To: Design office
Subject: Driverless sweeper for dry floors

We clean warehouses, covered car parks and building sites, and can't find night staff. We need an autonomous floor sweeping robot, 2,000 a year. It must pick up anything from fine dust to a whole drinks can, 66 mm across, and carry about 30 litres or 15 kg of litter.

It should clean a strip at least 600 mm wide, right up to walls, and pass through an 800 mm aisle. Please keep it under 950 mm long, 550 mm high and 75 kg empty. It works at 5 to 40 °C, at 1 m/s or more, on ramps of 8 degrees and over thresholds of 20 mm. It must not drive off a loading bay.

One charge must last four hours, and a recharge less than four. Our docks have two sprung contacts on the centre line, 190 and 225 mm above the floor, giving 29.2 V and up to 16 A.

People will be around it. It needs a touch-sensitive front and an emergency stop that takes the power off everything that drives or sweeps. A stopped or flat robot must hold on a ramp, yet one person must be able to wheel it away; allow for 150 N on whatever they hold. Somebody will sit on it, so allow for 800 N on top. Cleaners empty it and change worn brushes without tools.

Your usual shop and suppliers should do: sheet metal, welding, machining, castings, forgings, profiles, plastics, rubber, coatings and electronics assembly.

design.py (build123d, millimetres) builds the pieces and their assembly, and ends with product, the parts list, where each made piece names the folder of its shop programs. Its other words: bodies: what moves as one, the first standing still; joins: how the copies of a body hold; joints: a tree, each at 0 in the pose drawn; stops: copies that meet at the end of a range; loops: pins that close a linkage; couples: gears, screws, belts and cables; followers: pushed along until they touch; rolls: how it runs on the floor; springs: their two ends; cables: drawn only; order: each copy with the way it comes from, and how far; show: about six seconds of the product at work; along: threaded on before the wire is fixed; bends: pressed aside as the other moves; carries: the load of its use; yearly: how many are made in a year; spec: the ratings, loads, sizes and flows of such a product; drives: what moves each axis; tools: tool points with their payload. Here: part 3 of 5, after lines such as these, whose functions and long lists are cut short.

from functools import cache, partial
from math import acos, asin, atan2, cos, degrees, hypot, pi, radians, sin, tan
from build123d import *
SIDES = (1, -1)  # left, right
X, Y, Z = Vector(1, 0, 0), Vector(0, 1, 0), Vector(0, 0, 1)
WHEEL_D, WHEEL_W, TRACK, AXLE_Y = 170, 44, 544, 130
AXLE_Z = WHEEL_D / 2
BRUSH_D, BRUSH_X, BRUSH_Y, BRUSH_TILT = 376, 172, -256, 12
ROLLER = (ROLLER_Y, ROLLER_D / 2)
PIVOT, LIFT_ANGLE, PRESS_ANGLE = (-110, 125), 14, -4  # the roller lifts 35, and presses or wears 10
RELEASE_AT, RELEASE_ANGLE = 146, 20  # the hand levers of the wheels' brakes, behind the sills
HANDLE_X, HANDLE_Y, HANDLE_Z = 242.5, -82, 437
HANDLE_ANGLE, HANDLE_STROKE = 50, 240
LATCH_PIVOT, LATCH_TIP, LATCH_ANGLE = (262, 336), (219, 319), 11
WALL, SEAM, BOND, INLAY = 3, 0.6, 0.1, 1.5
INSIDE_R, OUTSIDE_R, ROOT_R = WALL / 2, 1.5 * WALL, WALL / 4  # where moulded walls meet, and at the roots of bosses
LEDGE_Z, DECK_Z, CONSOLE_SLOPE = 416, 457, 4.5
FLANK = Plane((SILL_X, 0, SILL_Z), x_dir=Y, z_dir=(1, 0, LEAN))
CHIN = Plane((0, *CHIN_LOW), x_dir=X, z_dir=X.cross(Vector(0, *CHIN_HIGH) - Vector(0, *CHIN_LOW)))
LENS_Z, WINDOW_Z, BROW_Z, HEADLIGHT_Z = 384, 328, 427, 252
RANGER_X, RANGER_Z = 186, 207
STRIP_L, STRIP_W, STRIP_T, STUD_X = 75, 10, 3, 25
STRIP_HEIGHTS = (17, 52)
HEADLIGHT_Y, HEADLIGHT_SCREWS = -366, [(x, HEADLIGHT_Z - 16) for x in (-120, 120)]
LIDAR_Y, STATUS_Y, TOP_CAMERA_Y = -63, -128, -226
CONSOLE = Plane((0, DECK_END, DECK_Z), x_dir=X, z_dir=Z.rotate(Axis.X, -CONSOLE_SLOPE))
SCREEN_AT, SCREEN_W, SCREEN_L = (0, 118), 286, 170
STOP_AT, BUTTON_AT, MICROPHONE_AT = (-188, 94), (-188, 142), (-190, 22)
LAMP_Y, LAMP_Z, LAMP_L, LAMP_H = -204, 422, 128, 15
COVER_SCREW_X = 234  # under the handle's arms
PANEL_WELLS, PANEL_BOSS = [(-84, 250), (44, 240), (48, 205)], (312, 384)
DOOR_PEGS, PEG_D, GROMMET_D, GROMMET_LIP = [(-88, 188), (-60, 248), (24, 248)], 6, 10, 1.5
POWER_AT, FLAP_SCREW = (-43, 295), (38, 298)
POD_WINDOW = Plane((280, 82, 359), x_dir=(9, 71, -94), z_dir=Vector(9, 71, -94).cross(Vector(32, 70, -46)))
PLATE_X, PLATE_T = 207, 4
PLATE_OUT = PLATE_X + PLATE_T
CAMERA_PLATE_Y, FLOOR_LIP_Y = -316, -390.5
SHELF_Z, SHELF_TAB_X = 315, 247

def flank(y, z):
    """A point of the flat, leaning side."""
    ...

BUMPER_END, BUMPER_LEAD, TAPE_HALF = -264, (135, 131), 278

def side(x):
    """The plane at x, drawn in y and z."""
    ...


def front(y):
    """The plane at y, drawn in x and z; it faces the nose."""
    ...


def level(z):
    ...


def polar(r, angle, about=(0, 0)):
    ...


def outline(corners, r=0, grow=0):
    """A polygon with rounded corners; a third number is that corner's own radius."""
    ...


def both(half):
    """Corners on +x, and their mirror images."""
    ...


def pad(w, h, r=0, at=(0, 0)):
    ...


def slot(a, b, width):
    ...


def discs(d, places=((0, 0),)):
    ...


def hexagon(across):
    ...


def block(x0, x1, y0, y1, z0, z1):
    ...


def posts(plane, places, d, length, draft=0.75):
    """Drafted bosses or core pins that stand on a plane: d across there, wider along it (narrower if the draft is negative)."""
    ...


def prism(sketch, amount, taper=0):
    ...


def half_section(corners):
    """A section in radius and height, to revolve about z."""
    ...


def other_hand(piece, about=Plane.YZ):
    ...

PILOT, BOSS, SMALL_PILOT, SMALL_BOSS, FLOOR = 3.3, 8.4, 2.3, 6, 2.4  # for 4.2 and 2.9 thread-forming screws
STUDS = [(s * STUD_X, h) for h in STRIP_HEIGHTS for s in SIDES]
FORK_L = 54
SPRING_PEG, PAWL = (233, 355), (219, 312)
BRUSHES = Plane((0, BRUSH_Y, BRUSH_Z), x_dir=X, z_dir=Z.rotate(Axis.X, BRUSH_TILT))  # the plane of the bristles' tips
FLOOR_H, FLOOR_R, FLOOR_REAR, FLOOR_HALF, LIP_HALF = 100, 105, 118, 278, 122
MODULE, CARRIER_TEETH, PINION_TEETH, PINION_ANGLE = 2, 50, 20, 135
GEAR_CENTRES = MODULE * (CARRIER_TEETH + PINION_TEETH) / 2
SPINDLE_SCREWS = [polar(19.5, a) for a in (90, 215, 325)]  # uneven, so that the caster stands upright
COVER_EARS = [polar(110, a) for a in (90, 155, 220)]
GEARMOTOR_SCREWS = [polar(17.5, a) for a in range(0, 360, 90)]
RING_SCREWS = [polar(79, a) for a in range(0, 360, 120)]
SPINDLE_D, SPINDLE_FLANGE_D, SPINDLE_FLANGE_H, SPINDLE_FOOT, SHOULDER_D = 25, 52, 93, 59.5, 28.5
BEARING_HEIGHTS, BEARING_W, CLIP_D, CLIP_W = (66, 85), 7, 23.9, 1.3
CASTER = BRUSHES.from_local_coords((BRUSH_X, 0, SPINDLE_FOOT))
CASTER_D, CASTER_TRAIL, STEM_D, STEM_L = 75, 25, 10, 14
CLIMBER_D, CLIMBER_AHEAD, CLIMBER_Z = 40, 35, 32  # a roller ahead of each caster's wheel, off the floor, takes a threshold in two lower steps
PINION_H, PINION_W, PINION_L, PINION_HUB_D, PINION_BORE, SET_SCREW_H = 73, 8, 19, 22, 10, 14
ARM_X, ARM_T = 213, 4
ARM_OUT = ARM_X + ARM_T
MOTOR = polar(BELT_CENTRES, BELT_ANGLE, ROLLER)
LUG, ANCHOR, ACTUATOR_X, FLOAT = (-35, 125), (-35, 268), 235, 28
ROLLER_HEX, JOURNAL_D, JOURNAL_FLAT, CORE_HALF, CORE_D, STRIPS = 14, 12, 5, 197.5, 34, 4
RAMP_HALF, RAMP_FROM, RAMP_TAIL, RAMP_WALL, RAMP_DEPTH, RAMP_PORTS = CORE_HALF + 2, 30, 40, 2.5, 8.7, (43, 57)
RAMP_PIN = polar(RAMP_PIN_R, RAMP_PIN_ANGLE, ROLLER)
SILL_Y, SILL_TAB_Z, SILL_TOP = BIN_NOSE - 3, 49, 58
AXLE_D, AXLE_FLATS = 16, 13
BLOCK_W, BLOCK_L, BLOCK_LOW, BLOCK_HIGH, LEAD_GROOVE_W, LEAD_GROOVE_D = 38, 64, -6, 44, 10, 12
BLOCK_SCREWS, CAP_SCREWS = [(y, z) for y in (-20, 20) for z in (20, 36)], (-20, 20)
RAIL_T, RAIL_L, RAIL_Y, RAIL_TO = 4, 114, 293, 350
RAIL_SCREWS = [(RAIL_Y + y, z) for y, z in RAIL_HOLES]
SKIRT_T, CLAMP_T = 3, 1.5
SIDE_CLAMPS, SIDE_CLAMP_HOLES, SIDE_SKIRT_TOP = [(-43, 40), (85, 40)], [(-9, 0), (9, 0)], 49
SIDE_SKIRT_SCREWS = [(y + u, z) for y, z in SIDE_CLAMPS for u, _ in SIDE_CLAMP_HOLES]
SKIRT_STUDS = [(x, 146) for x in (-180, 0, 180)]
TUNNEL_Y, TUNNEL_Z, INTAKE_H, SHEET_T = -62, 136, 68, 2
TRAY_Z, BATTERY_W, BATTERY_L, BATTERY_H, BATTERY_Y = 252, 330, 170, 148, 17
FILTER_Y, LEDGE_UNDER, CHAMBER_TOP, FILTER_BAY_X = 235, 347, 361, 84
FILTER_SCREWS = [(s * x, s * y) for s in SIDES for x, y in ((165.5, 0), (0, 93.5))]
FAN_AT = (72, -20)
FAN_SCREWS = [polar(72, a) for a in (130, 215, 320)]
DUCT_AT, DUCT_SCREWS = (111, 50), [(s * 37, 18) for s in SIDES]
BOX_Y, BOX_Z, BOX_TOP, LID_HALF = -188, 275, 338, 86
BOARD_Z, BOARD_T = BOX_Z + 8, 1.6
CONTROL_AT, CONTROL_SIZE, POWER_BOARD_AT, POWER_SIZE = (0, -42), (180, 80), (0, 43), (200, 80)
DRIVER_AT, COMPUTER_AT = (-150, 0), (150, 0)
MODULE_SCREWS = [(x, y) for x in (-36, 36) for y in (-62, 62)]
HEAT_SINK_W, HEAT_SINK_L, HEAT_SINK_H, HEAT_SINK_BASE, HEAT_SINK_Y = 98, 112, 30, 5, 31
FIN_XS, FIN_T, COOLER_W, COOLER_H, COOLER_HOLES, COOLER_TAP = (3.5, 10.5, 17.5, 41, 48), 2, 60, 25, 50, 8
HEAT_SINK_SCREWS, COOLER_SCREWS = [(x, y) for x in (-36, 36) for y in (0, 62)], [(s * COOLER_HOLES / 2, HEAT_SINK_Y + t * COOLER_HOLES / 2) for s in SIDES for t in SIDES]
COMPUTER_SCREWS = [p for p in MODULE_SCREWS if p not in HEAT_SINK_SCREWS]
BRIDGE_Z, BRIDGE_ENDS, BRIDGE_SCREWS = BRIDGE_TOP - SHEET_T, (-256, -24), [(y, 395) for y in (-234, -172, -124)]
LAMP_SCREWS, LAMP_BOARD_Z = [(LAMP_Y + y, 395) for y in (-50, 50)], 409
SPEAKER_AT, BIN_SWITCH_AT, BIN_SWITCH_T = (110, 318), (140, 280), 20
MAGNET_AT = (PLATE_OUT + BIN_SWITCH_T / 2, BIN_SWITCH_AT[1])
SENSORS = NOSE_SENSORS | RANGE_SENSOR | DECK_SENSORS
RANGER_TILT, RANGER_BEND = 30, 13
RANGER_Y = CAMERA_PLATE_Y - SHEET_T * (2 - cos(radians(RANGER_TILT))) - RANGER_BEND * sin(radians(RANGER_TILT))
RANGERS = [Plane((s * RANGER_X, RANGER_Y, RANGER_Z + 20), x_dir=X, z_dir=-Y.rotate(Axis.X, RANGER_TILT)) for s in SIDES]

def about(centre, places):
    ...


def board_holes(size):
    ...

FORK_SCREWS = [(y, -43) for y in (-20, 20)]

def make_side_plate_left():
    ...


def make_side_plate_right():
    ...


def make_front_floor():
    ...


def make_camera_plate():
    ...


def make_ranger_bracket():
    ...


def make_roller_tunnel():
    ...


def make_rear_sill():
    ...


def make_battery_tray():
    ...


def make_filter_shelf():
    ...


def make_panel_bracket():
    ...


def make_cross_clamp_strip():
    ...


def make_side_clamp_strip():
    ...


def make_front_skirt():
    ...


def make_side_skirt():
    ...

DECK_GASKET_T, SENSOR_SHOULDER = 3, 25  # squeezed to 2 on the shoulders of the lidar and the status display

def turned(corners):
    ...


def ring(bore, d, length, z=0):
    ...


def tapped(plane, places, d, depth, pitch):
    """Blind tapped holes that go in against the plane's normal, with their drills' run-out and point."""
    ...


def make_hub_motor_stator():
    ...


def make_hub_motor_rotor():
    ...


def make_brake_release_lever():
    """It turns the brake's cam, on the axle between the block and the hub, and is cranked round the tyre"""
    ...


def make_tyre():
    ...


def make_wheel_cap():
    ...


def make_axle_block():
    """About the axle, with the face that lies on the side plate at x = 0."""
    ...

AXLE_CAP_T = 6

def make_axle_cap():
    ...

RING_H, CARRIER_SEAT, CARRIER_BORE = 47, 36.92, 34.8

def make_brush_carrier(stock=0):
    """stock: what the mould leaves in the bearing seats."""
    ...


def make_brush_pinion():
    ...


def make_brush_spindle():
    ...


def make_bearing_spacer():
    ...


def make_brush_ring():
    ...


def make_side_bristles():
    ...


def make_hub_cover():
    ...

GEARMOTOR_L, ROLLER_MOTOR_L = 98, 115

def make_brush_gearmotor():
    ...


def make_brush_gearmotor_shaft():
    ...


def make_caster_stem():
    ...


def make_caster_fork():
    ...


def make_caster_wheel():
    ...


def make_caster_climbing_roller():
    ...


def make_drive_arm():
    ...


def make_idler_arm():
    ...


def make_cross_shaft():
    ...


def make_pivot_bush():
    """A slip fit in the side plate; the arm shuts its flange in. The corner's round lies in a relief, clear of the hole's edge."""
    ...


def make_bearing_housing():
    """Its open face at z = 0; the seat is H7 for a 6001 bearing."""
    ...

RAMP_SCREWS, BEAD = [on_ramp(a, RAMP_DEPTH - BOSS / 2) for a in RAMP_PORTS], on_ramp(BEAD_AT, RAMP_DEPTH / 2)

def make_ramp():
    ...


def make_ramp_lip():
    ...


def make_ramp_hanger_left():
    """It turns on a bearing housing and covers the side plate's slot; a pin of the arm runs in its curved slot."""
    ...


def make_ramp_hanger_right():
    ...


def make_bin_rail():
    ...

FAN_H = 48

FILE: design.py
def make_blower():
    def scroll(depth):
        return discs(2 * (63 - depth), [(3, 0)]) + outline([(12 + depth, 0), (66 - depth, 0), (66 - depth, 70), (12 + depth, 70)])

    with BuildPart() as part:
        extrude(scroll(0), FAN_H)
        for x, y in FAN_SCREWS:
            extrude(slot((0.8 * x, 0.8 * y), (x, y), 12) - discs(5, [(x, y)]), WALL)
        extrude(level(2) * scroll(2), FAN_H - 4, mode=Mode.SUBTRACT)
        extrude(discs(86), 2, mode=Mode.SUBTRACT)
        add([block(x, x + 1.5, 64, 70, 1, FAN_H - 1) for x in range(23, 60, 10)])
        revolve(half_section([(0, 14), (6, 14), (6, 15.9), (4, 15.9), (4, 22.1), (19, 22.1), (19, FAN_H - 1), (0, FAN_H - 1)]))
    return part.part


def make_blower_impeller():
    with BuildPart() as part:
        revolve(half_section([(4.04, 16), (22, 16, 3), (22, 42), (52, 42), (52, 44), (20, 44), (20, 22), (4.04, 22)]))
        add(ring(90, 104, 1.5, 4))
        with BuildSketch(level(5)):
            with PolarLocations(44, 18):
                Rectangle(16, 1.2, rotation=35)
        extrude(amount=38)
    return part.part


def duct_body(depth=0):
    return prism(front(-40) * outline(both([(29.5 - depth, 0), (26.5 - depth, FAN_H + 1 - depth, 4 - depth)])), -140)


def make_exhaust_duct():
    with BuildPart() as part:
        add(duct_body())
        extrude(pad(88, 18, 4, (0, DUCT_SCREWS[0][1])) - discs(5, DUCT_SCREWS), WALL)
        add(duct_body(2.5), mode=Mode.SUBTRACT)
        extrude(side(0) * outline([(0, 0), (58, 0), (57, 55), (1, 55)]), 50, both=True, mode=Mode.INTERSECT)
    return part.part


# ---------------------------------------------------------------- Handle: about the hinge and the middle of an arm, +x outward

TUBE_W, TUBE_H, TUBE_WALL, TUBE_R, TUBE_FROM, TUBE_TO = 26, 30, 2, 3, 28, 382
INNER_W, INNER_H, INNER_WALL, INNER_R, INNER_FROM, INNER_TO = 21.5, 25.5, 1.5, 2.5, 62, 405
BAR_Y, BAR_W, BAR_H, BAR_WALL, BAR_R = 361, 20, 30, 1.5, 3
COLLAR_W, COLLAR_L, COLLAR_WALL, SOCKET_L, COLLAR_SCREW_X = 33, 44, 3.2, 30, 206
BAR_HALF = HANDLE_X - COLLAR_W / 2 - INSIDE_R  # it stops on the round at the bottom of its socket
KNUCKLE_PIN_Y, STOP_PIN_Y, GRIP_FROM, GRIP_SCREW_Y, GRIP_H = 43, 374, 384, 395, 17
SLIDER_FROM, SLIDER_L, SLIDER_WALL, SLIDER_STROKE, SLIDER_PIN_X = 28, 74, 2.5, 6, 60
ROD_D, ROD_FROM, ROD_TO, ROD_TIP_D, ROD_TIP_L, LOCK_HOLE_D = 10, 20, 228, 6, 8, 6.5
FORK_IN, FORK_OUT, FORK_FLOOR, FORK_R, FORK_CORNER = -6.5, 14.8, -20, 17, 24
FORK_BACK, FORK_INNER, FORK_OUTER, FORK_LEG = PLATE_OUT - HANDLE_X, FORK_IN - 12, FORK_OUT + 6, 12
FORK_SECTION = [(FORK_BACK, -52), (FORK_BACK + FORK_LEG, -52), (FORK_BACK + FORK_LEG, -35), (FORK_OUT, -35), (FORK_OUT, -43), (FORK_OUTER, -43), (FORK_OUTER, FORK_R + 0.5),
                (FORK_OUT, FORK_R + 0.5), (FORK_OUT, FORK_FLOOR), (FORK_IN, FORK_FLOOR), (FORK_IN, FORK_R + 0.5), (FORK_INNER, FORK_R + 0.5), (FORK_INNER, -25), (FORK_BACK, -25)]
HINGE_WASHER_T, DISC_PACK_H, BOLT_HEAD_BORE = 1.2, 1.8, 13
HINGE_D, HINGE_L, HINGE_THREAD_L = 8, 20, 11  # ISO 7379 shoulder screw; tightened on the inner cheek, its length sets the disc springs
KNUCKLE_IN, KNUCKLE_OUT = FORK_IN + HINGE_WASHER_T, FORK_IN + HINGE_L - DISC_PACK_H - HINGE_WASHER_T
SPIGOT_HALF, SPIGOT_TO = TUBE_W / 2 - TUBE_R + 0.2, 58


def make_hinge_fork():
    """Its leg is screwed to the side plate; the outer cheek carries the hinge bolt's head."""
    with BuildPart() as part:
        extrude(front(0) * outline(FORK_SECTION), FORK_L / 2, both=True)
        extrude(side(0) * outline(both([(FORK_L / 2, -60), (FORK_L / 2, FORK_R, FORK_CORNER)])), 40, both=True, mode=Mode.INTERSECT)
        extrude(side(0) * discs(6), FORK_INNER, mode=Mode.SUBTRACT)
        extrude(side(0) * discs(BOLT_HEAD_BORE), FORK_OUTER, mode=Mode.SUBTRACT)
        extrude(side(FORK_BACK) * discs(6, FORK_SCREWS), FORK_LEG, mode=Mode.SUBTRACT)
    return part.part


def knuckle_outline():
    stop = [Vector(y, FORK_FLOOR).rotate(Axis.Z, -HANDLE_ANGLE) for y in (-18, -12)]  # lies on the fork's floor when the handle is up
    shoulder, r = TUBE_FROM - 0.4, TUBE_H / 2
    return outline([*[(p.X, p.Y) for p in stop], (-8, -r, 15), (shoulder, -r), (shoulder, r), (-14, r, 18)])


def knuckle_pockets(depth=0):
    cores = [(-18, 0), *[polar(9, a) for a in range(30, 360, 60)]]
    pockets = [pad(8 + 2 * depth, 22 + 2 * depth, 2, (20, 0)), pad(24 + 2 * depth, 19 + 2 * depth, 3, (KNUCKLE_PIN_Y, 0))]
    return posts(side(KNUCKLE_IN), cores, 5.5 + 2 * depth, 12 + depth, -2) + [prism(side(-TUBE_W / 2) * pocket, 20.5 + depth, 2) for pocket in pockets]


def knuckle_casting():
    spigot = pad(SPIGOT_TO - TUBE_FROM + 1, TUBE_H - 2 * TUBE_WALL - 0.1, at=((SPIGOT_TO + TUBE_FROM - 1) / 2, 0))
    with BuildPart() as part:
        extrude(side(KNUCKLE_IN) * knuckle_outline(), KNUCKLE_OUT - KNUCKLE_IN, taper=1.2)
        extrude(side(-SPIGOT_HALF) * spigot, 2 * SPIGOT_HALF, taper=0.6)
        extrude(side(KNUCKLE_IN) * pad(2 * TUBE_FROM, 2 * TUBE_H), -TUBE_W, taper=-1.5, mode=Mode.SUBTRACT)
        add(knuckle_pockets(), mode=Mode.SUBTRACT)
        extrude(side(KNUCKLE_IN) * discs(18), 0.5, mode=Mode.SUBTRACT)  # so that the friction washer bears on its rim
        add(posts(side(KNUCKLE_IN), [(0, 0)], HINGE_D - 0.8, TUBE_W, -1.5), mode=Mode.SUBTRACT)
    return part.part


@cache
def make_hinge_knuckle_left():
    with BuildPart() as part:
        add(knuckle_casting())
        extrude(side(0) * discs(HINGE_D), 20, both=True, mode=Mode.SUBTRACT)
        extrude(discs(4, [(0, KNUCKLE_PIN_Y)]), 20, both=True, mode=Mode.SUBTRACT)
    return part.part


def make_hinge_knuckle_right():
    return other_hand(make_hinge_knuckle_left())


def box_tube(w, h, wall, r):
    return pad(w, h, r) - pad(w - 2 * wall, h - 2 * wall, r - wall)


def make_outer_tube():
    with BuildPart() as part:
        extrude(front(TUBE_TO) * box_tube(TUBE_W, TUBE_H, TUBE_WALL, TUBE_R), TUBE_TO - TUBE_FROM)
        extrude(discs(4, [(0, KNUCKLE_PIN_Y)]), 20, both=True, mode=Mode.SUBTRACT)
        extrude(side(0) * discs(4, [(STOP_PIN_Y, 0)]), 20, mode=Mode.SUBTRACT)
        extrude(side(0) * discs(LOCK_HOLE_D, [(BAR_Y, 0)]), -20, mode=Mode.SUBTRACT)
    return part.part


STOP_SLOT_W = 4.4


def make_inner_tube():
    with BuildPart() as part:
        extrude(front(INNER_TO) * box_tube(INNER_W, INNER_H, INNER_WALL, INNER_R), INNER_TO - INNER_FROM)
        extrude(side(0) * slot((STOP_PIN_Y - HANDLE_STROKE, 0), (STOP_PIN_Y, 0), STOP_SLOT_W), 20, mode=Mode.SUBTRACT)
        extrude(side(0) * discs(LOCK_HOLE_D, [(BAR_Y, 0), (BAR_Y - HANDLE_STROKE, 0)]), -20, mode=Mode.SUBTRACT)
        extrude(discs(PILOT, [(0, GRIP_SCREW_Y)]), 20, both=True, mode=Mode.SUBTRACT)
    return part.part


def make_crossbar():
    with BuildPart() as part:
        extrude(side(0) * box_tube(BAR_W, BAR_H, BAR_WALL, BAR_R), BAR_HALF, both=True)
        for s in SIDES:
            extrude(slot((s * SLIDER_PIN_X, 0), (s * (SLIDER_PIN_X - SLIDER_STROKE), 0), STOP_SLOT_W), BAR_H, both=True, mode=Mode.SUBTRACT)
            extrude(front(0) * discs(SMALL_PILOT, [(s * COLLAR_SCREW_X, 0)]), -BAR_W, mode=Mode.SUBTRACT)
    return part.part


def collar_bore(length=COLLAR_L):
    return prism(front(COLLAR_L / 2) * pad(TUBE_W + 0.02, TUBE_H + 0.02, TUBE_R), length, -0.5)


def collar_socket(depth=0):
    return prism(side(depth - COLLAR_W / 2) * pad(BAR_W + 0.02 + 2 * depth, BAR_H + 0.02 + 2 * depth, BAR_R), -SOCKET_L - 2, -0.55)


def collar_moulding():
    """A tee: the crossbar goes into its socket, round the boss that guides the lock rod."""
    with BuildPart() as part:
        extrude(side(0) * pad(COLLAR_L, TUBE_H + 2 * COLLAR_WALL), COLLAR_W / 2, both=True, taper=0.6)
        fillet(part.edges().filter_by(Axis.Y).filter_by(lambda e: abs(e.center().X) > 1), 5)
        extrude(side(0) * pad(BAR_W + 2 * COLLAR_WALL, BAR_H + 2 * COLLAR_WALL - 0.2, 5), -COLLAR_W / 2 - SOCKET_L, taper=0.6)
        fillet(part.edges(Select.NEW), INSIDE_R)
        add(collar_socket(), mode=Mode.SUBTRACT)
        fillet(part.edges(Select.LAST).group_by(Axis.X)[-1], INSIDE_R)
        add(posts(side(-COLLAR_W / 2 - 14), [(0, 0)], ROD_D + 4, 15))
        fillet(part.edges(Select.NEW), ROOT_R)
        add(posts(side(0), [(0, 0)], ROD_D, -40, 0.65), mode=Mode.SUBTRACT)
        add(collar_bore(), mode=Mode.SUBTRACT)
        extrude(side(0) * discs(4, [(STOP_PIN_Y - BAR_Y, 0)]), 20, mode=Mode.SUBTRACT)
    return part.part


COLLAR_SEAT_Y = BAR_W / 2 + COLLAR_WALL - 0.35


def make_handle_collar():
    with BuildPart() as part:
        add(collar_moulding())
        extrude(front(0) * discs(3.2, [(COLLAR_SCREW_X - HANDLE_X, 0)]), -BAR_W, mode=Mode.SUBTRACT)
    return part.part


def slider_body(depth=0):
    w, h = BAR_W + 6.6 - 2 * depth, BAR_H + 6.6 - 2 * depth
    with BuildPart() as part:
        extrude(side(0) * pad(30 - 2 * depth, h - 6, 5 - depth, (20, 0)), 13 - depth, taper=1)
        fillet(part.edges().group_by(Axis.X)[-1], 1.5 * SLIDER_WALL - depth)
        extrude(side(0) * pad(w, h, 6 - depth), SLIDER_L, taper=0.5)
        fillet(part.edges(Select.NEW), SLIDER_WALL / 2 + depth)
    return part.part


def slider_moulding():
    return slider_body() - slider_body(SLIDER_WALL)


def make_lock_slider():
    with BuildPart() as part:
        add(slider_moulding())
        extrude(discs(4, [(SLIDER_PIN_X - SLIDER_FROM, 0)]), BAR_H, both=True, mode=Mode.SUBTRACT)
    return part.part


def make_lock_rod():
    r, tip, start, end = ROD_D / 2, ROD_TIP_D / 2, ROD_FROM - ROD_TIP_L, ROD_TO + ROD_TIP_L
    with BuildPart() as part:
        revolve(half_section([(0, start), (tip - 0.5, start), (tip, start + 0.5), (tip, ROD_FROM), (r, ROD_FROM), (r, ROD_TO), (tip, ROD_TO), (tip, end - 0.5), (tip - 0.5, end), (0, end)]))
        extrude(front(0) * discs(4, [(0, SLIDER_PIN_X)]), ROD_D, both=True, mode=Mode.SUBTRACT)
    return part.part


def grip_plan(out):
    return outline([(HANDLE_X + out, 300), (HANDLE_X + out, 443 + out, 38 + out), (0, 457 + out, 2000), (-HANDLE_X - out, 443 + out, 38 + out), (-HANDLE_X - out, 300)])


def grip_body(depth=0, draft=0.75):
    with BuildPart() as part:
        extrude(grip_plan(15 - depth), GRIP_H - depth, taper=draft)
        extrude(grip_plan(depth - 15), GRIP_H, taper=-draft, mode=Mode.SUBTRACT)
        fillet(part.edges().group_by(Axis.Z)[-1].filter_by(lambda e: e.center().Y > 310), 6.5 - depth)
    return part.part


@cache
def make_grip_upper():
    with BuildPart() as part:
        add(grip_body())
        add(prism(grip_plan(15.5), 12, 0.75) & prism(pad(100, 20, at=(0, 468)), 10, 3))  # the raised field at the rear
        add(grip_body(4), mode=Mode.SUBTRACT)
        split(bisect_by=front(GRIP_FROM), keep=Keep.BOTTOM)
    return part.part


def make_grip_lower():
    with BuildPart() as part:
        add(make_grip_upper())
        extrude(discs(4.5, [(s * HANDLE_X, GRIP_SCREW_Y) for s in SIDES]), GRIP_H, mode=Mode.SUBTRACT)
    return part.part



def sensor(name, w, h, length, nose=None, nose_length=0):
    """A module with its back at z = 0, and two M3 holes there."""
    x, y = SENSORS.get(name, (0, (0, 9)))[1]
    with BuildPart() as part:
        extrude(pad(w, h, 3), length)
        if nose:
            extrude(level(length) * nose, nose_length)
        extrude(discs(3, [(x, y), (-x, -y)]), 6, mode=Mode.SUBTRACT)
    return part.part


def with_lenses(body, lenses):
    top = body.bounding_box().max.Z
    with BuildPart() as part:
        add(body)
        for x, y, d in lenses:
            add(Pos(x, y, top) * turned([(0, 0), (d / 2, 0), (0.35 * d, -1.6), (0, -0.6)]), mode=Mode.SUBTRACT)
    return part.part


def make_brow_camera():
    return with_lenses(sensor("Brow camera", 90, 20, 22, pad(80, 12, 5.5), 7), [(-21, 0, 9), (0, 0, 6), (21, 0, 9)])


def make_colour_camera():
    return with_lenses(sensor("Colour camera", 34, 30, 27, discs(23), 8), [(0, 0, 18)])


def make_upright_camera():
    return with_lenses(sensor("Upright camera", 24, 40, 38, pad(20, 36, 2), 3), [(0, 8, 11), (0, -9, 7)])


def make_range_sensor():
    return with_lenses(sensor("Range sensor", 26, 24, 28), [(0, 0, 14)])


def make_speaker():
    return with_lenses(sensor("Speaker", 56, 40, 22), [(0, 0, 34)])


def make_top_camera():
    return with_lenses(sensor("Top camera", 32, 32, 25, discs(28), 4), [(0, 0, 20)])


def make_status_display():
    return sensor("Status display", 52, 56, SENSOR_SHOULDER, pad(41, 45, 3), 7.5)


def make_bin_switch():
    """Its round face looks rearward, across 2.4 of air, at the magnet on the bin's shoulder."""
    with BuildPart() as part:
        add(sensor("Bin switch", 28, 28, BIN_SWITCH_T))
        extrude(side(14) * discs(16, [(0, BIN_SWITCH_T / 2)]), 3)
    return part.part


def make_lidar():
    height = 490 - BRIDGE_Z - SHEET_T
    with BuildPart() as part:
        add(sensor("Lidar", 60, 60, SENSOR_SHOULDER))
        revolve(half_section([(0, SENSOR_SHOULDER), (25, SENSOR_SHOULDER), (25, 44), (23, 45), (22, height, 4), (0, height)]))
    return part.part


def make_side_camera():
    return with_lenses(prism(level(-11) * pad(66, 18, 3), 11), [(-18, 0, 8), (0, 0, 6), (18, 0, 8)])


def make_screen():
    with BuildPart() as part:
        extrude(pad(SCREEN_W, SCREEN_L, 7), 3)
        extrude(pad(SCREEN_W - 34, SCREEN_L - 22, 4), -14)
        extrude(level(3) * pad(217, 136, 1), -0.3, mode=Mode.SUBTRACT)
    return part.part


def make_stop_button():
    return turned([(0, -42), (10, -42), (10, -14), (11, -14), (11, 0), (12, 0), (12, 8), (15, 8), (15, 19, 4), (0, 20)])


def panel_button(d):
    return turned([(0, -28), (d / 2 - 1, -28), (d / 2 - 1, -14), (d / 2, -14), (d / 2, 0), (d / 2 + 2, 0), (d / 2 + 1, 1.8), (d / 2 - 2, 1.8), (d / 2 - 2, 1), (0, 1)])


def panel_nut(d):
    return prism(hexagon(d + 5) - discs(d), -3)


def make_battery():
    """Its one socket has the supply on two heavy poles, and the management board's CAN on small ones beside them."""
    (w, h), socket = BATTERY_PLUG, Plane(BATTERY_SOCKET.origin - Vector(0, BATTERY_Y, TRAY_Z), x_dir=X, z_dir=-Y)
    with BuildPart() as part:
        extrude(pad(BATTERY_W, BATTERY_L, 8), BATTERY_H)
        fillet(part.edges().group_by(Axis.Z)[-1], 4)
        extrude(socket * pad(w + 12, h + 5, 3), -6)
        extrude(socket * plug_outline(w, h), -PLUG_DEPTH, mode=Mode.SUBTRACT)
    return part.part


MODULE_H = 30


def cased_module(screws, places, plug, fins=0):
    with BuildPart() as part:
        extrude(pad(96, 150, 3), MODULE_H)
        if fins:
            with BuildSketch(level(MODULE_H)):
                with GridLocations(7, 0, fins, 1):
                    Rectangle(4, 150)
            extrude(amount=-8, mode=Mode.SUBTRACT)
        extrude(discs(3, screws), 6, mode=Mode.SUBTRACT)
        with BuildSketch(level(MODULE_H)):
            with Locations(*places.values()):
                add(plug_outline(*plug))
        extrude(amount=-PLUG_DEPTH, mode=Mode.SUBTRACT)
    return part.part


def make_computer():
    return cased_module(COMPUTER_SCREWS + HEAT_SINK_SCREWS, COMPUTER_SOCKETS, SMALL_PLUG)


def make_wheel_driver():
    return cased_module(MODULE_SCREWS, DRIVER_SOCKETS, MOTOR_PLUG, 6)


def heat_sink_section():
    """The fins hang down; two thick ones take the fan's screws."""
    with BuildSketch() as sketch:
        add(pad(HEAT_SINK_W, HEAT_SINK_BASE, at=(0, -HEAT_SINK_BASE / 2)))
        for x, t in [*[(x, FIN_T) for x in FIN_XS], (COOLER_HOLES / 2, 6)]:
            add([pad(t, HEAT_SINK_H - 1, 0.8, (s * x, -(HEAT_SINK_H + 1) / 2)) for s in SIDES])
        fillet(sketch.vertices().filter_by(lambda v: abs(v.Y + HEAT_SINK_BASE) < 0.01 and abs(v.X) < HEAT_SINK_W / 2 - 1), 1)
    return sketch.sketch


def make_heat_sink():
    """Outside the closed box, under the computer: its screws clamp sink, tray and computer together, with thermal paste between them"""
    with BuildPart() as part:
        extrude(front(HEAT_SINK_Y) * heat_sink_section(), HEAT_SINK_L / 2, both=True)
        extrude(discs(3.4, HEAT_SINK_SCREWS), -HEAT_SINK_BASE, mode=Mode.SUBTRACT)
        add(tapped(Plane((0, 0, -HEAT_SINK_H), x_dir=-X, z_dir=-Z), COOLER_SCREWS, 3, COOLER_TAP, 0.5), mode=Mode.SUBTRACT)
    return part.part

def make_cooling_fan():
    """Its outlet at z = 0; rings bar its inlet against fingers."""
    with BuildPart() as part:
        extrude(pad(COOLER_W, COOLER_W, 4) - discs(COOLER_W - 2) - discs(3.5, about((0, -HEAT_SINK_Y), COOLER_SCREWS)), -COOLER_H)
        with BuildSketch(level(-COOLER_H)):
            add([discs(26), discs(38) - discs(35), discs(49) - discs(46), pad(COOLER_W - 1, 3), pad(3, COOLER_W - 1)])
        extrude(amount=2)
        revolve(half_section([(0, -COOLER_H), (4, -COOLER_H), (4, -17), (10, -17), (10, -7), (0, -7)]))
    return part.part


def make_cooling_fan_rotor():
    with BuildPart() as part:
        with PolarLocations(0, 7):
            add(prism(side(11.5) * slot((-5, -19), (5, -4), 1.2), 16))
        revolve(half_section([(0, -3), (13.5, -3), (13.5, -20), (4.04, -20), (4.04, -17.1), (10.2, -17.1), (10.2, -6.9), (0, -6.9)]))
    return part.part


def bare_board(size, holes):
    return prism(pad(*size, 2) - discs(3.2, holes), BOARD_T)


LAMP_BOARD, LAMP_HOLES = (110, 38), [(y - LAMP_Y, z - LAMP_BOARD_Z) for y, z in LAMP_SCREWS]
LAMP_X, LAMP_SOCKET = PLATE_X + 8, (0, 4)
HEAD_BOARD, HEAD_BOARD_Z, HEAD_SOCKET = (264, 30), HEADLIGHT_Z - 7, (-107, -6)
HEAD_HOLES = [(x, z - HEAD_BOARD_Z) for x, z in HEADLIGHT_SCREWS]


def make_control_board():
    return bare_board(CONTROL_SIZE, board_holes(CONTROL_SIZE))


def make_power_board():
    pegs = about(POWER_SOCKETS["strips"], both([(8, 3)])) + about(POWER_SOCKETS["charging socket"], both([(6.2, 3)]))  # of the Mega-Fit headers
    with BuildPart() as part:
        add(bare_board(POWER_SIZE, board_holes(POWER_SIZE)))
        extrude(discs(3, pegs), BOARD_T, mode=Mode.SUBTRACT)
    return part.part


def make_corner_light_board():
    return bare_board(LAMP_BOARD, LAMP_HOLES)


def make_headlight_board():
    return bare_board(HEAD_BOARD, HEAD_HOLES)


# ---------------------------------------------------------------- Standard parts

def screw(d, length, head, socket):
    """head: its outline from the shank up. socket: (across, depth) of the recess."""
    with BuildPart() as part:
        revolve(half_section([(0, -length), (0.39 * d, -length), (d / 2, 0.12 * d - length), *head, (0, head[-1][1])]))
        extrude(level(head[-1][1]) * hexagon(socket[0]), -socket[1], mode=Mode.SUBTRACT)
    return part.part


def make_button_screw(d, length):
    r, h = {3: (2.85, 1.65), 4: (3.8, 2.2), 5: (4.75, 2.75), 6: (5.25, 3.3)}[d]
    return screw(d, length, [(d / 2, 0), (r, 0), (r, 0.15 * h), (0.82 * r, 0.6 * h), (0.45 * r, h)], (0.6 * d, 0.6 * h))


def make_flanged_screw():
    return screw(4, 8, [(2, 0), (4.7, 0), (4.7, 0.8), (3.5, 0.8), (3, 1.6), (1.8, 2.2)], (2.5, 1.3))


def make_shoulder_screw():
    """With the end of its shoulder at z = 0."""
    r, head = HINGE_D / 2 - 0.015, BOLT_HEAD_BORE / 2 - 0.1
    return screw(6, HINGE_THREAD_L, [(3, 0), (r - 0.2, 0), (r, 0.2), (r, HINGE_L), (head, HINGE_L), (head, HINGE_L + 5), (head - 0.5, HINGE_L + 5.5)], (4, 3.3))


def make_cap_screw(length):
    return screw(6, length, [(3, 0), (5, 0), (5, 5.4), (4.5, 6)], (5, 3.3))


def make_countersunk_screw(d, length):
    return screw(d, length, [(d / 2, -0.62 * d), (1.12 * d, 0)], (0.63 * d, 0.4 * d))


def make_tapping_screw(d, length):
    with BuildPart() as part:
        revolve(half_section([(0, -length), (0.1 * d, -length), (d / 2, 0.8 * d - length), (d / 2, 0), (0.95 * d, 0), (0.95 * d, 0.48 * d), (0.62 * d, 0.83 * d), (0, 0.83 * d)]))
        extrude(level(0.83 * d) * (pad(d, d / 5) + pad(d / 5, d)), -0.45 * d, mode=Mode.SUBTRACT)
    return part.part


def make_thumb_screw(d, length):
    neck, top = {4: (6, 9.5), 5: (7.5, 11.5)}[d]
    with BuildPart() as part:
        revolve(half_section([(0, -length), (d / 2, -length), (d / 2, 0), (d, 0), (d, neck), (2 * d, neck), (2 * d, top), (0, top)]))
        extrude(level(top) * pad(5 * d, 1.2), -1.6, mode=Mode.SUBTRACT)
    return part.part


def make_circlip():
    return prism(discs(29) - discs(CLIP_D) - pad(8, 3, at=(13, 0)), -1.2)


def make_stud(length):
    return turned([(0, 0), (2, 0), (2, length - 0.5), (1.55, length), (0, length)])


def make_lock_nut(d):
    across, body, height = {4: (7, 3.2, 5), 6: (10, 5.2, 7)}[d]
    with BuildPart() as part:
        extrude(hexagon(across), body)
        revolve(half_section([(0, body), (0.47 * across, body), (0.4 * across, height), (0, height)]))
        extrude(discs(d), height, mode=Mode.SUBTRACT)
    return part.part


def make_spring_pin(length):
    return ring(2.4, 4.09, length)


def make_disc_springs():
    return turned([(4.1, DISC_PACK_H - 1.6), (10.5, 0), (11.5, 0), (11.5, 1.6), (5.2, DISC_PACK_H), (4.1, DISC_PACK_H)])


def make_hexagon_spacer(length):
    with BuildPart() as part:
        extrude(hexagon(7), length)
        extrude(discs(4), -PLATE_T)
        extrude(level(length) * discs(4), -10, mode=Mode.SUBTRACT)
    return part.part


def make_grommet(t):
    """For a wall that lies between z = 0 and t; its bore grips a peg by 0.6."""
    bore, neck, lip = PEG_D / 2 - 0.3, GROMMET_D / 2, GROMMET_LIP
    return turned([(bore, -lip), (neck - 0.5, -lip), (neck + 1, 0), (neck, 0), (neck, t), (neck + 2, t), (neck + 2, t + lip), (bore + 0.8, t + lip), (bore, t)])


def make_edge_trim():
    """Astride a side plate's edge at z = 0."""
    return prism(front(55) * (pad(PLATE_T + 3, 6, 1.2, (0, -1)) - pad(PLATE_T, 8, at=(0, -4))), 110)


SPRING_TIPS = [(PAWL[0] - 5, PAWL[1] + 8.3), (SPRING_PEG[0] - 5, SPRING_PEG[1] - 1.4)]


def make_latch_spring():
    """Four coils, wound up 110 degrees as fitted."""
    with BuildPart() as part:
        add(Pos(*LATCH_PIVOT) * ring(15.6, 18, 5, -2.5))
        for tip, angle in zip(SPRING_TIPS, (280, 77)):
            root = Vector(polar(8.4, angle, LATCH_PIVOT))
            add(Solid.make_cylinder(0.5, (Vector(tip) - root).length, Plane(root, z_dir=Vector(tip) - root)))
    return part.part


# ---------------------------------------------------------------- Wiring

# Each socket: its lead, and its place on the board or module. A lead that is named twice stays under the lid.
POWER_SOCKETS = {"battery": (-68, 28), "driver supply": (-80, -30), "link": (-48, -32), "right brush": (-17, -32), "roller": (17, -32), "left brush": (42, -32), "blower": (67, -32),
                 "power switch": (-20, 32), "stop": (14, -1), "strips": (66, 24), "charging socket": (46, 31), "computer supply": (78, 5), "pilot": (56, 0), "bin": (88, -14)}
CONTROL_SOCKETS = {"link": (-48, 20), "driver bus": (-80, 12), "battery bus": (-80, -6), "computer bus": (80, 22), "lift": (74, 0), "right lamp": (-68, -28), "headlight": (-48, -28),
                   "start": (-28, -28), "bumper": (28, -28), "cooling fan": (48, -28), "left lamp": (68, -28)}
DRIVER_SOCKETS = {"left wheel": (-32, 56), "right wheel": (-32, 20), "driver supply": (34, 44), "driver bus": (34, -30)}
COMPUTER_LEADS = [["speaker", "upright camera", "computer bus", "colour camera", "top camera", "computer supply", "right antenna", "lidar"],
                  ["left ranger", "right ranger", "brow camera", "status", "left camera", "right camera", "left antenna", "screen"]]
COMPUTER_SOCKETS = {name: (x, 18 * k - 63) for x, column in zip((-35, 35), COMPUTER_LEADS) for k, name in enumerate(column)}
PLUG_DEPTH, PLUG_PROUD, SMALL_PLUG, MOTOR_PLUG, BATTERY_PLUG = 8, 3, (10, 5), (18, 11), (24, 13)
CLIP_H, TRAY_CLIP = 9, (60, -170)
PLUG_Z, JUMPER_Z, GAP_Y = BOX_Z + SHEET_T + MODULE_H, 332, CAMERA_PLATE_Y + SHEET_T + CLIP_H
ANTENNA_X, ANTENNA_Y, MOTOR_LEAD_X, ROLLER_LEAD_X, COOLER_LEAD_X = 130, -60, 95, -12, 72
BATTERY_SOCKET = Plane((POWER_SOCKETS["battery"][0], BATTERY_Y - BATTERY_L / 2 - 6, TRAY_Z + 135), x_dir=X, z_dir=-Y)
BATTERY_BUS_POLES = BATTERY_SOCKET.from_local_coords((-9.5, 0, PLUG_PROUD))
COOLER = Vector(COMPUTER_AT[0], BOX_Y + HEAT_SINK_Y, BOX_Z - HEAT_SINK_H)


def plug_outline(w, h):
    """One corner is cut off as the key."""
    return outline([(-w / 2, -h / 2), (w / 2, -h / 2), (w / 2, h / 2 - 2.5), (w / 2 - 2.5, h / 2), (-w / 2, h / 2)])


def make_plug(size):
    with BuildPart() as part:
        extrude(plug_outline(size[0] + 0.04, size[1] + 0.04), -PLUG_DEPTH)
        chamfer(part.edges().group_by(Axis.Z)[0], 0.5)
        extrude(pad(size[0] + 3, size[1] + 3, 2), PLUG_PROUD)
    return part.part


def make_cable_clip(height, bore):
    """Its foot at z = 0; the lead runs along y."""
    with BuildPart() as part:
        extrude(pad(10, 18, 2), 1.5)
        extrude(front(0) * (pad(3, height, at=(0, height / 2)) + discs(bore + 2.4, [(0, height)]) - discs(bore, [(0, height)])), 4, both=True)
        extrude(level(height) * pad(0.4 * bore, 10), bore, mode=Mode.SUBTRACT)
    return part.part


LUG_SEAT, LUG_T, LUG_REACH, LUG_BARREL = -INLAY - 3.2, 0.8, 10, 10


def make_ring_lug():
    with BuildPart() as part:
        extrude(slot((0, 0), (0, LUG_REACH), 8) - discs(4.3), LUG_T)
        extrude(discs(5, [(0, LUG_REACH)]), LUG_BARREL)
    return part.part


def sockets(name):
    homes = [(POWER_BOARD_AT, POWER_SOCKETS, BOARD_Z + BOARD_T), (CONTROL_AT, CONTROL_SOCKETS, BOARD_Z + BOARD_T),
             (DRIVER_AT, DRIVER_SOCKETS, PLUG_Z + PLUG_PROUD), (COMPUTER_AT, COMPUTER_SOCKETS, PLUG_Z + PLUG_PROUD)]
    return [Vector(*at, z) + Vector(table[name]) + Y * BOX_Y for at, table, z in homes if name in table]


def cable(d, corners, moving="frame", finish="black rubber"):
    """A lead bent to a little over three diameters at each corner; its last bend and its end ride on the moving body."""
    corners = [Vector(c) for c in corners]
    ways = [(b - a).normalized() for a, b in zip(corners, corners[1:])]
    stations = [(corners[0], ways[0])]
    for corner, before, after in zip(corners[1:], ways, ways[1:]):
        run = 3.1 * d * tan(radians(before.get_angle(after)) / 2)
        stations += [(corner - before * run, before), (corner + after * run, after)]
    stations.append((corners[-1], ways[-1]))
    return {"d": d, "finish": finish, "through": [[moving if k >= len(stations) - 3 else "frame", list(p), list(way)] for k, (p, way) in enumerate(stations)]}


def jumper(name, d):
    a, b = sockets(name)
    return cable(d, [a, (a.X, a.Y, JUMPER_Z), (b.X, b.Y, JUMPER_Z), b])


def lead(name, d, height, plan, tail, moving="frame", shift=(0, 0), finish="black rubber"):
    """Up through the lid to its own height, along the plan at that height, and then through the tail."""
    start = sockets(name)[0] + Vector(shift)
    return cable(d, [start, *[(x, y, height) for x, y in [(start.X, start.Y), *plan]], *tail], moving, finish)


def approach(end, way, run):
    return [Vector(end) - Vector(way) * run, Vector(end)]


def mirrored(v, s):
    return Vector(s * v.X, v.Y, v.Z)


def to_nose(x, z, run):
    return approach((x, CAMERA_PLATE_Y, z), -Y, run)


def to_gearmotor(s):
    corner, end = approach(mirrored(BRUSHES.from_local_coords((*polar(GEAR_CENTRES, PINION_ANGLE, (BRUSH_X, 0)), FLOOR_H + PLATE_T + GEARMOTOR_L)), s), -BRUSHES.z_dir, 17)
    return [(s * MOTOR_LEAD_X, GAP_Y, corner.Z), corner, end]


def to_wheel(s):
    return approach((s * (PLATE_OUT + LEAD_GROOVE_D / 2), AXLE_Y, AXLE_Z + AXLE_FLATS / 2), -Z, 115)


def to_pod(s):
    return [mirrored(p, s) for p in approach(POD_WINDOW.offset(-13.5).origin, POD_WINDOW.z_dir, 20)]


def to_flap(s, run):
    return [mirrored(p, s) for p in approach(Vector(flank(*POWER_AT)) - FLANK.z_dir * 28, X, run)]


def to_strip(x, h):
    end = CHIN.from_local_coords((x, h, LUG_SEAT - LUG_BARREL))
    return [(x, GAP_Y, end.Z), end]


def to_console(at, depth):
    end = CONSOLE.from_local_coords((*at, -depth))
    return [(end.X, end.Y)], [end]


def after(plan, way):
    return plan + way[0], way[1]


def to_bridge(y):
    return [(0, y)], [(0, y, BRIDGE_Z + SHEET_T)]


def to_lamp(s):
    return 392, [(s * 130, LAMP_Y)], approach((s * LAMP_X, LAMP_Y, LAMP_BOARD_Z + LAMP_SOCKET[1]), X * s, 45)


def to_ranger(plane):
    return approach(plane.origin, plane.z_dir, (GAP_Y - RANGER_Y) / cos(radians(RANGER_TILT)))


# Each lead: diameter, height over the floor, plan, tail.
ROUTES = {
    "power switch": (4, 352, [(-20, -86), (160, -86), (196, -113), (228, -113), (228, POWER_AT[0])], to_flap(1, 17)),
    "charging socket": (6, 360, [(0, -158), (-150, -150), (-225, -150), (-225, POWER_AT[0])], to_flap(-1, 20)),
    "pilot": (3, 365, [(0, -142), (-220, -142), (-220, POWER_AT[0] + 5.5)], [p + Y * 5.5 for p in to_flap(-1, 25)]),
    "stop": (4, 356, *after([(14, -112), (-44, -94), (-196, -94), (-196, 80)], to_console(STOP_AT, 41.1))),
    "start": (3, 386, *after([(-130, -190), (-130, -100), (-176, -72), (-176, 130)], to_console(BUTTON_AT, 28.6))),
    "left wheel": (7, 370, [(-182, -80), (186, -80), (186, 10), (240, 10), (240, 50)], to_wheel(1)),
    "right wheel": (7, 362, [(-240, -168), (-240, 50)], to_wheel(-1)),
    "left brush": (5, 372, [(MOTOR_LEAD_X, -212), (MOTOR_LEAD_X, GAP_Y)], to_gearmotor(1)),
    "right brush": (5, 355, [(-MOTOR_LEAD_X, -212), (-MOTOR_LEAD_X, GAP_Y)], to_gearmotor(-1)),
    "roller": (6, 358, [(17, -220), (ROLLER_LEAD_X, -250), (ROLLER_LEAD_X, GAP_Y)],
               [(ROLLER_LEAD_X, GAP_Y, BOX_Z - CLIP_H), *[(TRAY_CLIP[0], TRAY_CLIP[1] + y, BOX_Z - CLIP_H) for y in (-25, 25)],
                *approach((ROLLER_MOTOR_L - ARM_X, *MOTOR), -X, 40)], "swing frame"),
    "blower": (5, CHAMBER_TOP + FAN_H / 2, [(95, -150), (95, -100), (176, -100), (176, FILTER_Y + FAN_AT[1])], [(FAN_AT[0] + 66, FILTER_Y + FAN_AT[1], CHAMBER_TOP + FAN_H / 2)]),
    "lift": (4, 378, [(100, -223), (244, -223), (244, -24)], [(244, -24, 315), *approach((ACTUATOR_X, ANCHOR[0] + 26, ANCHOR[1] - 12), -Z, 18)], "actuator"),
    "left lamp": (3, *to_lamp(1)),
    "right lamp": (3, *to_lamp(-1)),
    "headlight": (3, 360, [(HEAD_SOCKET[0], GAP_Y)], approach((HEAD_SOCKET[0], HEADLIGHT_Y + BOARD_T, HEAD_BOARD_Z + HEAD_SOCKET[1]), -Y, GAP_Y - HEADLIGHT_Y - BOARD_T)),
    "bumper": (3, 361, [(BUMPER_LEAD[0], GAP_Y)], [(BUMPER_LEAD[0], y, z) for y, z in ((GAP_Y, 165), (-358, 165), (-358, BUMPER_LEAD[1]), (-393.5, BUMPER_LEAD[1]))]),
    "bin": (3, 356, [(100, -98), (200, -90), (200, 75), (224, 75), (MAGNET_AT[0], BIN_SWITCH_AT[0])], [(MAGNET_AT[0], BIN_SWITCH_AT[0], BIN_SWITCH_AT[1] + 14)]),
    "battery bus": (3, 394, [(BATTERY_BUS_POLES.X, -130)], approach(BATTERY_BUS_POLES, Y, 20)),
    "cooling fan": (3, 356, [(COOLER_LEAD_X, GAP_Y)], [(COOLER_LEAD_X, GAP_Y, COOLER.Z - 12), *approach(COOLER - (COOLER_W / 2, 0, 12), X, COOLER.X - COOLER_W / 2 - COOLER_LEAD_X)]),
    "speaker": (3, 354, [(SPEAKER_AT[0], CAMERA_PLATE_Y + 22)], to_nose(*SPEAKER_AT, 22)),
    "upright camera": (3, 352, [(82, -250), (82, -284), (0, CAMERA_PLATE_Y + 22)], to_nose(0, WINDOW_Z, 22)),
    "colour camera": (3, LENS_Z, [(0, -208)], [(0, CAMERA_PLATE_Y, LENS_Z)]),
    "brow camera": (3, 386, [(140, -275), (0, CAMERA_PLATE_Y + 22)], to_nose(0, BROW_Z, 22)),
    "left ranger": (3, 352, [(RANGER_X, GAP_Y)], to_ranger(RANGERS[0])),
    "right ranger": (3, 366, [(160, -278), (-RANGER_X, -278), (-RANGER_X, GAP_Y)], to_ranger(RANGERS[1])),
    "left camera": (3, 358, [(252, -179), (252, 60), (232, 95)], to_pod(1)),
    "right camera": (3, 376, [(135, -76), (-186, -76), (-186, 80), (-232, 90)], to_pod(-1)),
    "top camera": (3, 394, *to_bridge(TOP_CAMERA_Y)),
    "status": (3, 352, *after([(150, -168), (0, -168)], to_bridge(STATUS_Y))),
    "lidar": (3, 402, *to_bridge(LIDAR_Y)),
    **{f"{hand} antenna": (3, 410, [(s * ANTENNA_X, ANTENNA_Y)], [(s * ANTENNA_X, ANTENNA_Y, DECK_Z - WALL - 1)]) for hand, s in (("left", 1), ("right", -1))},
    "screen": (3, 364, *after([(194, -100), (194, 112)], to_console((100, 90), 14))),
}
BATTERY_LEADS = [("battery", 5.5, BATTERY_SOCKET.origin.Z, [], [BATTERY_SOCKET.from_local_coords((x, 0, PLUG_PROUD))], "frame", (x, 0), finish)
                 for x, finish in ((3.6, "red rubber"), (-3.6, "black rubber"))]
STRIP_LEADS = [("strips", 3.5, height, [(x, -200), (x, -270), (s * STUD_X, GAP_Y)], to_strip(s * STUD_X, h - s * LUG_REACH), "frame", (0, -2.5 * s), finish)
               for s, x, height, h, finish in ((1, 6, 370, STRIP_HEIGHTS[1], "red rubber"), (-1, 6, 378, STRIP_HEIGHTS[0], "black rubber"))]
CLIP_XS = [ROLLER_LEAD_X, COOLER_LEAD_X, HEAD_SOCKET[0], BUMPER_LEAD[0], *[s * x for s in SIDES for x in (STUD_X, MOTOR_LEAD_X, RANGER_X)]]
JUMPERS = {"driver supply": 7, "computer supply": 4, "link": 5, "driver bus": 3, "computer bus": 3}
LID_ENTRIES = [((sockets(name)[0].X, sockets(name)[0].Y - BOX_Y), route[0]) for name, route in {**ROUTES, "strips": (8.5,), "battery": (12.5,)}.items()]
CABLES = [*[lead(name, *route) for name, route in ROUTES.items()], *[lead(*route) for route in STRIP_LEADS + BATTERY_LEADS], *[jumper(*item) for item in JUMPERS.items()]]


# ---------------------------------------------------------------- Places

def on(plane, places=((0, 0),), over=False):
    """Places on a plane; over: facing the other way."""
    return [plane.location * Pos(*p) * Rot(180 * over, 0, 0) for p in places]


def flanks(x, places, way=1, sides=SIDES):
    """Places (y, z) at x on the left and then on the right, facing outward (way 1) or inward."""
    return [Plane((s * x, y, z), x_dir=Y, z_dir=X * s * way).location for s in sides for y, z in places]


def hubs(h, places=((0, 0),), over=False):
    """Places about the left brush's axis and, mirrored, about the right one's."""
    return on(BRUSHES.offset(h), [(s * (BRUSH_X + x), y) for s in SIDES for x, y in places], over)


def arms(x=0, y=0):
    """A place on the handle's left arm, and the same turned over on the right."""
    return [Pos(s * (HANDLE_X + x), HANDLE_Y + y, HANDLE_Z) * Rot(0, 90 - 90 * s, 0) for s in SIDES]


def twins(plane):
    """A plane on the left, and its mirror image on the right."""
    return [Plane(*(Vector(s * v.X, v.Y, v.Z) for v in (plane.origin, plane.x_dir, plane.z_dir))).location for s in SIDES]


def each(places, piece):
    return [place * piece for place in places]


HOME = Location()
PINION_AT = polar(GEAR_CENTRES, PINION_ANGLE)
MESH = [PINION_ANGLE, 180 - PINION_ANGLE]
CARRIERS = hubs(0)
PINIONS = [p * Rot(0, 0, a + (a * CARRIER_TEETH % 360 + 180) / PINION_TEETH) for p, a in zip(hubs(PINION_H, [PINION_AT]), MESH)]
WHEELS = flanks(TRACK / 2, [(AXLE_Y, AXLE_Z)])
CASTERS = [Pos(s * CASTER.X, CASTER.Y, CASTER.Z) for s in SIDES]
BLOCKS = [Pos(s * PLATE_OUT, AXLE_Y, AXLE_Z) * Rot(0, 0, 90 - 90 * s) for s in SIDES]
ROLLER_AXIS = on(side(0), [ROLLER])[0]
ROLLER_AT_REST = ROLLER_AXIS * Rot(0, 0, 180 / STRIPS)  # one strip stands on the floor
BOX = Pos(0, BOX_Y, 0)
HEAT_SINK = BOX * Pos(*COMPUTER_AT, BOX_Z)
CHAMBER = Pos(0, FILTER_Y, 0)
FAN = CHAMBER * Pos(*FAN_AT, CHAMBER_TOP)
DUCT = CHAMBER * Pos(*DUCT_AT, CHAMBER_TOP)
FILTER_EARS = about((0, FILTER_Y), FILTER_SCREWS)
ROLLER_HALVES = [ROLLER_AT_REST, ROLLER_AT_REST * Rot(180, 0, 0)]
LUGS = [p * Rot(0, 0, a) for p, a in zip(on(CHIN.offset(LUG_SEAT), STUDS[1:3], True), (180, 0))]
POWER_PLACES = twins(Plane(flank(*POWER_AT), x_dir=Y, z_dir=FLANK.z_dir))
STOP_PLACE, BUTTON_PLACE = on(CONSOLE.offset(-0.6), [STOP_AT, BUTTON_AT])
HINGE, BAR = [(HANDLE_Y, HANDLE_Z)], [(HANDLE_Y + BAR_Y, HANDLE_Z)]


def cover_screws(ys):
    return on(level(LEDGE_Z), [(s * COVER_SCREW_X, y) for s in SIDES for y in ys])


if __name__ == "__main__":
    m3x6, m4x6, m4x8, m4x10, m6x12 = (make_button_screw(*size) for size in ((3, 6), (4, 6), (4, 8), (4, 10), (6, 12)))
    st29, st42, st42_short = make_tapping_screw(2.9, 9.5), make_tapping_screw(4.2, 13), make_tapping_screw(4.2, 9.5)
    standoff, wide_washer, small_plug = ring(3, 4.2, 8), ring(6.4, 18, 1.6), make_plug(SMALL_PLUG)
    stud, m4_nut, insert, flanged_screw = make_stud(12), make_lock_nut(4), ring(4, 5, 8, -8), make_flanged_screw()
    actuator_pins = flanks(ARM_OUT, [LUG], sides=[1]) + flanks(PLATE_OUT, [ANCHOR], sides=[1])
    assembly = Compound(children=[
        side(PLATE_X).location * make_side_plate_left(),  # Side plate left-1
        side(-PLATE_OUT).location * make_side_plate_right(),  # Side plate right-1
        BRUSHES.offset(FLOOR_H).location * make_front_floor(),  # Front floor-1
        front(CAMERA_PLATE_Y + SHEET_T).location * make_camera_plate(),  # Camera plate-1
        *each([p.offset(-SHEET_T).location for p in RANGERS], make_ranger_bracket()),  # Ranger bracket
        on(front(TUNNEL_Y), [(0, TUNNEL_Z)])[0] * make_roller_tunnel(),  # Roller tunnel-1
        front(SILL_Y).location * make_rear_sill(),  # Rear sill-1
        Pos(0, 0, TRAY_Z - PLATE_T) * make_battery_tray(),  # Battery tray-1
        Pos(0, 0, SHELF_Z) * make_filter_shelf(),  # Filter shelf-1
        *each([Plane((s * (SHELF_TAB_X - SHEET_T), *PANEL_BOSS), x_dir=Y * s, z_dir=X * s).location for s in SIDES], make_panel_bracket()),  # Panel bracket
        *each(flanks(PLATE_X, LAMP_SCREWS), standoff),  # Lamp standoff
        *each([Pos(s * PLATE_OUT, RAIL_Y, 0) * Rot(0, 0, 90 - 90 * s) for s in SIDES], make_bin_rail()),  # Bin rail
        *each(flanks(PLATE_OUT + RAIL_T, RAIL_SCREWS), m4x8),  # Rail screw
        front(TUNNEL_Y - SHEET_T).location * make_front_skirt(),  # Front skirt-1
        on(front(TUNNEL_Y - SHEET_T - SKIRT_T), SKIRT_STUDS)[1] * make_cross_clamp_strip(),  # Cross clamp strip-1
        *each(on(front(TUNNEL_Y), SKIRT_STUDS), stud),  # Skirt stud
        *each(on(front(TUNNEL_Y - SHEET_T - SKIRT_T - CLAMP_T), SKIRT_STUDS), m4_nut),  # Skirt nut
        *each(on(side(PLATE_OUT)) + on(side(-PLATE_OUT - SKIRT_T)), make_side_skirt()),  # Side skirt
        *each(on(side(PLATE_OUT + SKIRT_T), SIDE_CLAMPS) + on(side(-PLATE_OUT - SKIRT_T - CLAMP_T), SIDE_CLAMPS), make_side_clamp_strip()),  # Side clamp strip
        *each(flanks(PLATE_OUT + SKIRT_T + CLAMP_T, SIDE_SKIRT_SCREWS), m4x8),  # Side skirt screw

        *each(BLOCKS, make_axle_block()),  # Axle block
        *each(flanks(PLATE_X, about((AXLE_Y, AXLE_Z), BLOCK_SCREWS), -1), make_button_screw(6, 16)),  # Axle block screw
        *each(WHEELS, make_hub_motor_stator()),  # Hub motor stator
        *each(WHEELS, make_hub_motor_rotor()),  # Hub motor rotor
        *each(WHEELS, make_tyre()),  # Tyre
        *each([p * Rot(0, 0, s * RELEASE_AT) for p, s in zip(WHEELS, SIDES)], make_brake_release_lever()),  # Brake release lever
        *each([p * Pos(0, 0, 20) for p in WHEELS], make_wheel_cap()),  # Wheel cap
        *each([p * Pos(BLOCK_W / 2, 0, -AXLE_FLATS / 2 - AXLE_CAP_T) for p in BLOCKS], make_axle_cap()),  # Axle cap
        *each([p * q for p in BLOCKS for q in on(level(-AXLE_FLATS / 2 - AXLE_CAP_T), [(BLOCK_W / 2, y) for y in CAP_SCREWS], True)], make_button_screw(6, 16)),  # Axle cap screw

        *each(hubs(FLOOR_H + PLATE_T, [PINION_AT]), make_brush_gearmotor()),  # Brush gearmotor
        *each([p * Pos(0, 0, FLOOR_H + PLATE_T - PINION_H) for p in PINIONS], make_brush_gearmotor_shaft()),  # Brush gearmotor shaft
        *each(hubs(FLOOR_H, about(PINION_AT, GEARMOTOR_SCREWS), True), m4x10),  # Gearmotor screw
        *each(PINIONS, make_brush_pinion()),  # Brush pinion
        *each([p * Pos(PINION_BORE / 2 + 5, 0, SET_SCREW_H) * Rot(0, 90, 0) for p in PINIONS], screw(5, 6, [(2.5, 0)], (2.5, 2.4))),  # Pinion set screw
        *each(hubs(0), make_brush_spindle()),  # Brush spindle
        *each(hubs(FLOOR_H + PLATE_T, SPINDLE_SCREWS), make_cap_screw(10)),  # Spindle screw
        *each([p for h in BEARING_HEIGHTS for p in hubs(h)], ring(SPINDLE_D, 28.8, BEARING_W)),  # Brush bearing inner ring
        *each([p for h in BEARING_HEIGHTS for p in hubs(h)], ring(29.3, 37, BEARING_W)),  # Brush bearing outer ring
        *each(hubs(BEARING_HEIGHTS[0] + BEARING_W), make_bearing_spacer()),  # Bearing spacer
        *each(CARRIERS, make_brush_carrier()),  # Brush carrier
        *each(hubs(BEARING_HEIGHTS[0]), make_circlip()),  # Spindle circlip
        *each([p * Rot(0, 0, a) for p, a in zip(hubs(0), (0, -130))], make_hub_cover()),  # Hub cover
        *each(hubs(FLOOR_H - WALL, COVER_EARS, True), flanged_screw),  # Hub cover screw
        *each(CARRIERS, make_brush_ring()),  # Brush ring
        *each(CARRIERS, make_side_bristles()),  # Side bristles
        *each([p * q for p in CARRIERS for q in on(level(RING_H), RING_SCREWS, True)], insert),  # Carrier insert
        *each([p * q for p in CARRIERS for q in on(level(RING_H - 2 * WALL), RING_SCREWS, True)], make_thumb_screw(4, 12)),  # Brush thumb screw
        *each(CASTERS, make_caster_stem()),  # Caster stem
        *each(CASTERS, make_caster_fork()),  # Caster fork
        *each(flanks(CASTER.X, [(CASTER.Y + CASTER_TRAIL, CASTER_D / 2)]), make_caster_wheel()),  # Caster wheel
        *each(flanks(CASTER.X, [(CASTER.Y - CLIMBER_AHEAD, CLIMBER_Z)]), make_caster_climbing_roller()),  # Caster climbing roller

        *each(flanks(PLATE_OUT, [PIVOT]), make_pivot_bush()),  # Pivot bush
        on(side(0), [PIVOT])[0] * make_cross_shaft(),  # Cross shaft-1
        side(ARM_X).location * make_idler_arm(),  # Idler arm-1
        side(-ARM_OUT).location * make_drive_arm(),  # Drive arm-1
        *each(flanks(ARM_OUT, [PIVOT]), wide_washer),  # Arm washer
        *each(flanks(ARM_OUT + 1.6, [PIVOT]), m6x12),  # Arm screw
        *each([ROLLER_AXIS * Pos(0, 0, s * ARM_X) * Rot(0, 90 - 90 * s, 0) for s in SIDES], make_bearing_housing()),  # Bearing housing
        Pos(0, *ROLLER) * make_ramp_hanger_left(),  # Ramp hanger left-1
        Pos(0, *ROLLER) * make_ramp_hanger_right(),  # Ramp hanger right-1
        ROLLER_AXIS * make_ramp(),  # Ramp-1
        ROLLER_AXIS * make_ramp_lip(),  # Ramp lip-1
        *each(flanks(RAMP_HALF + WALL, about(ROLLER, RAMP_SCREWS)), st42),  # Ramp screw
        *each(flanks(ARM_OUT, [RAMP_PIN], -1), make_spring_pin(14)),  # Ramp pin
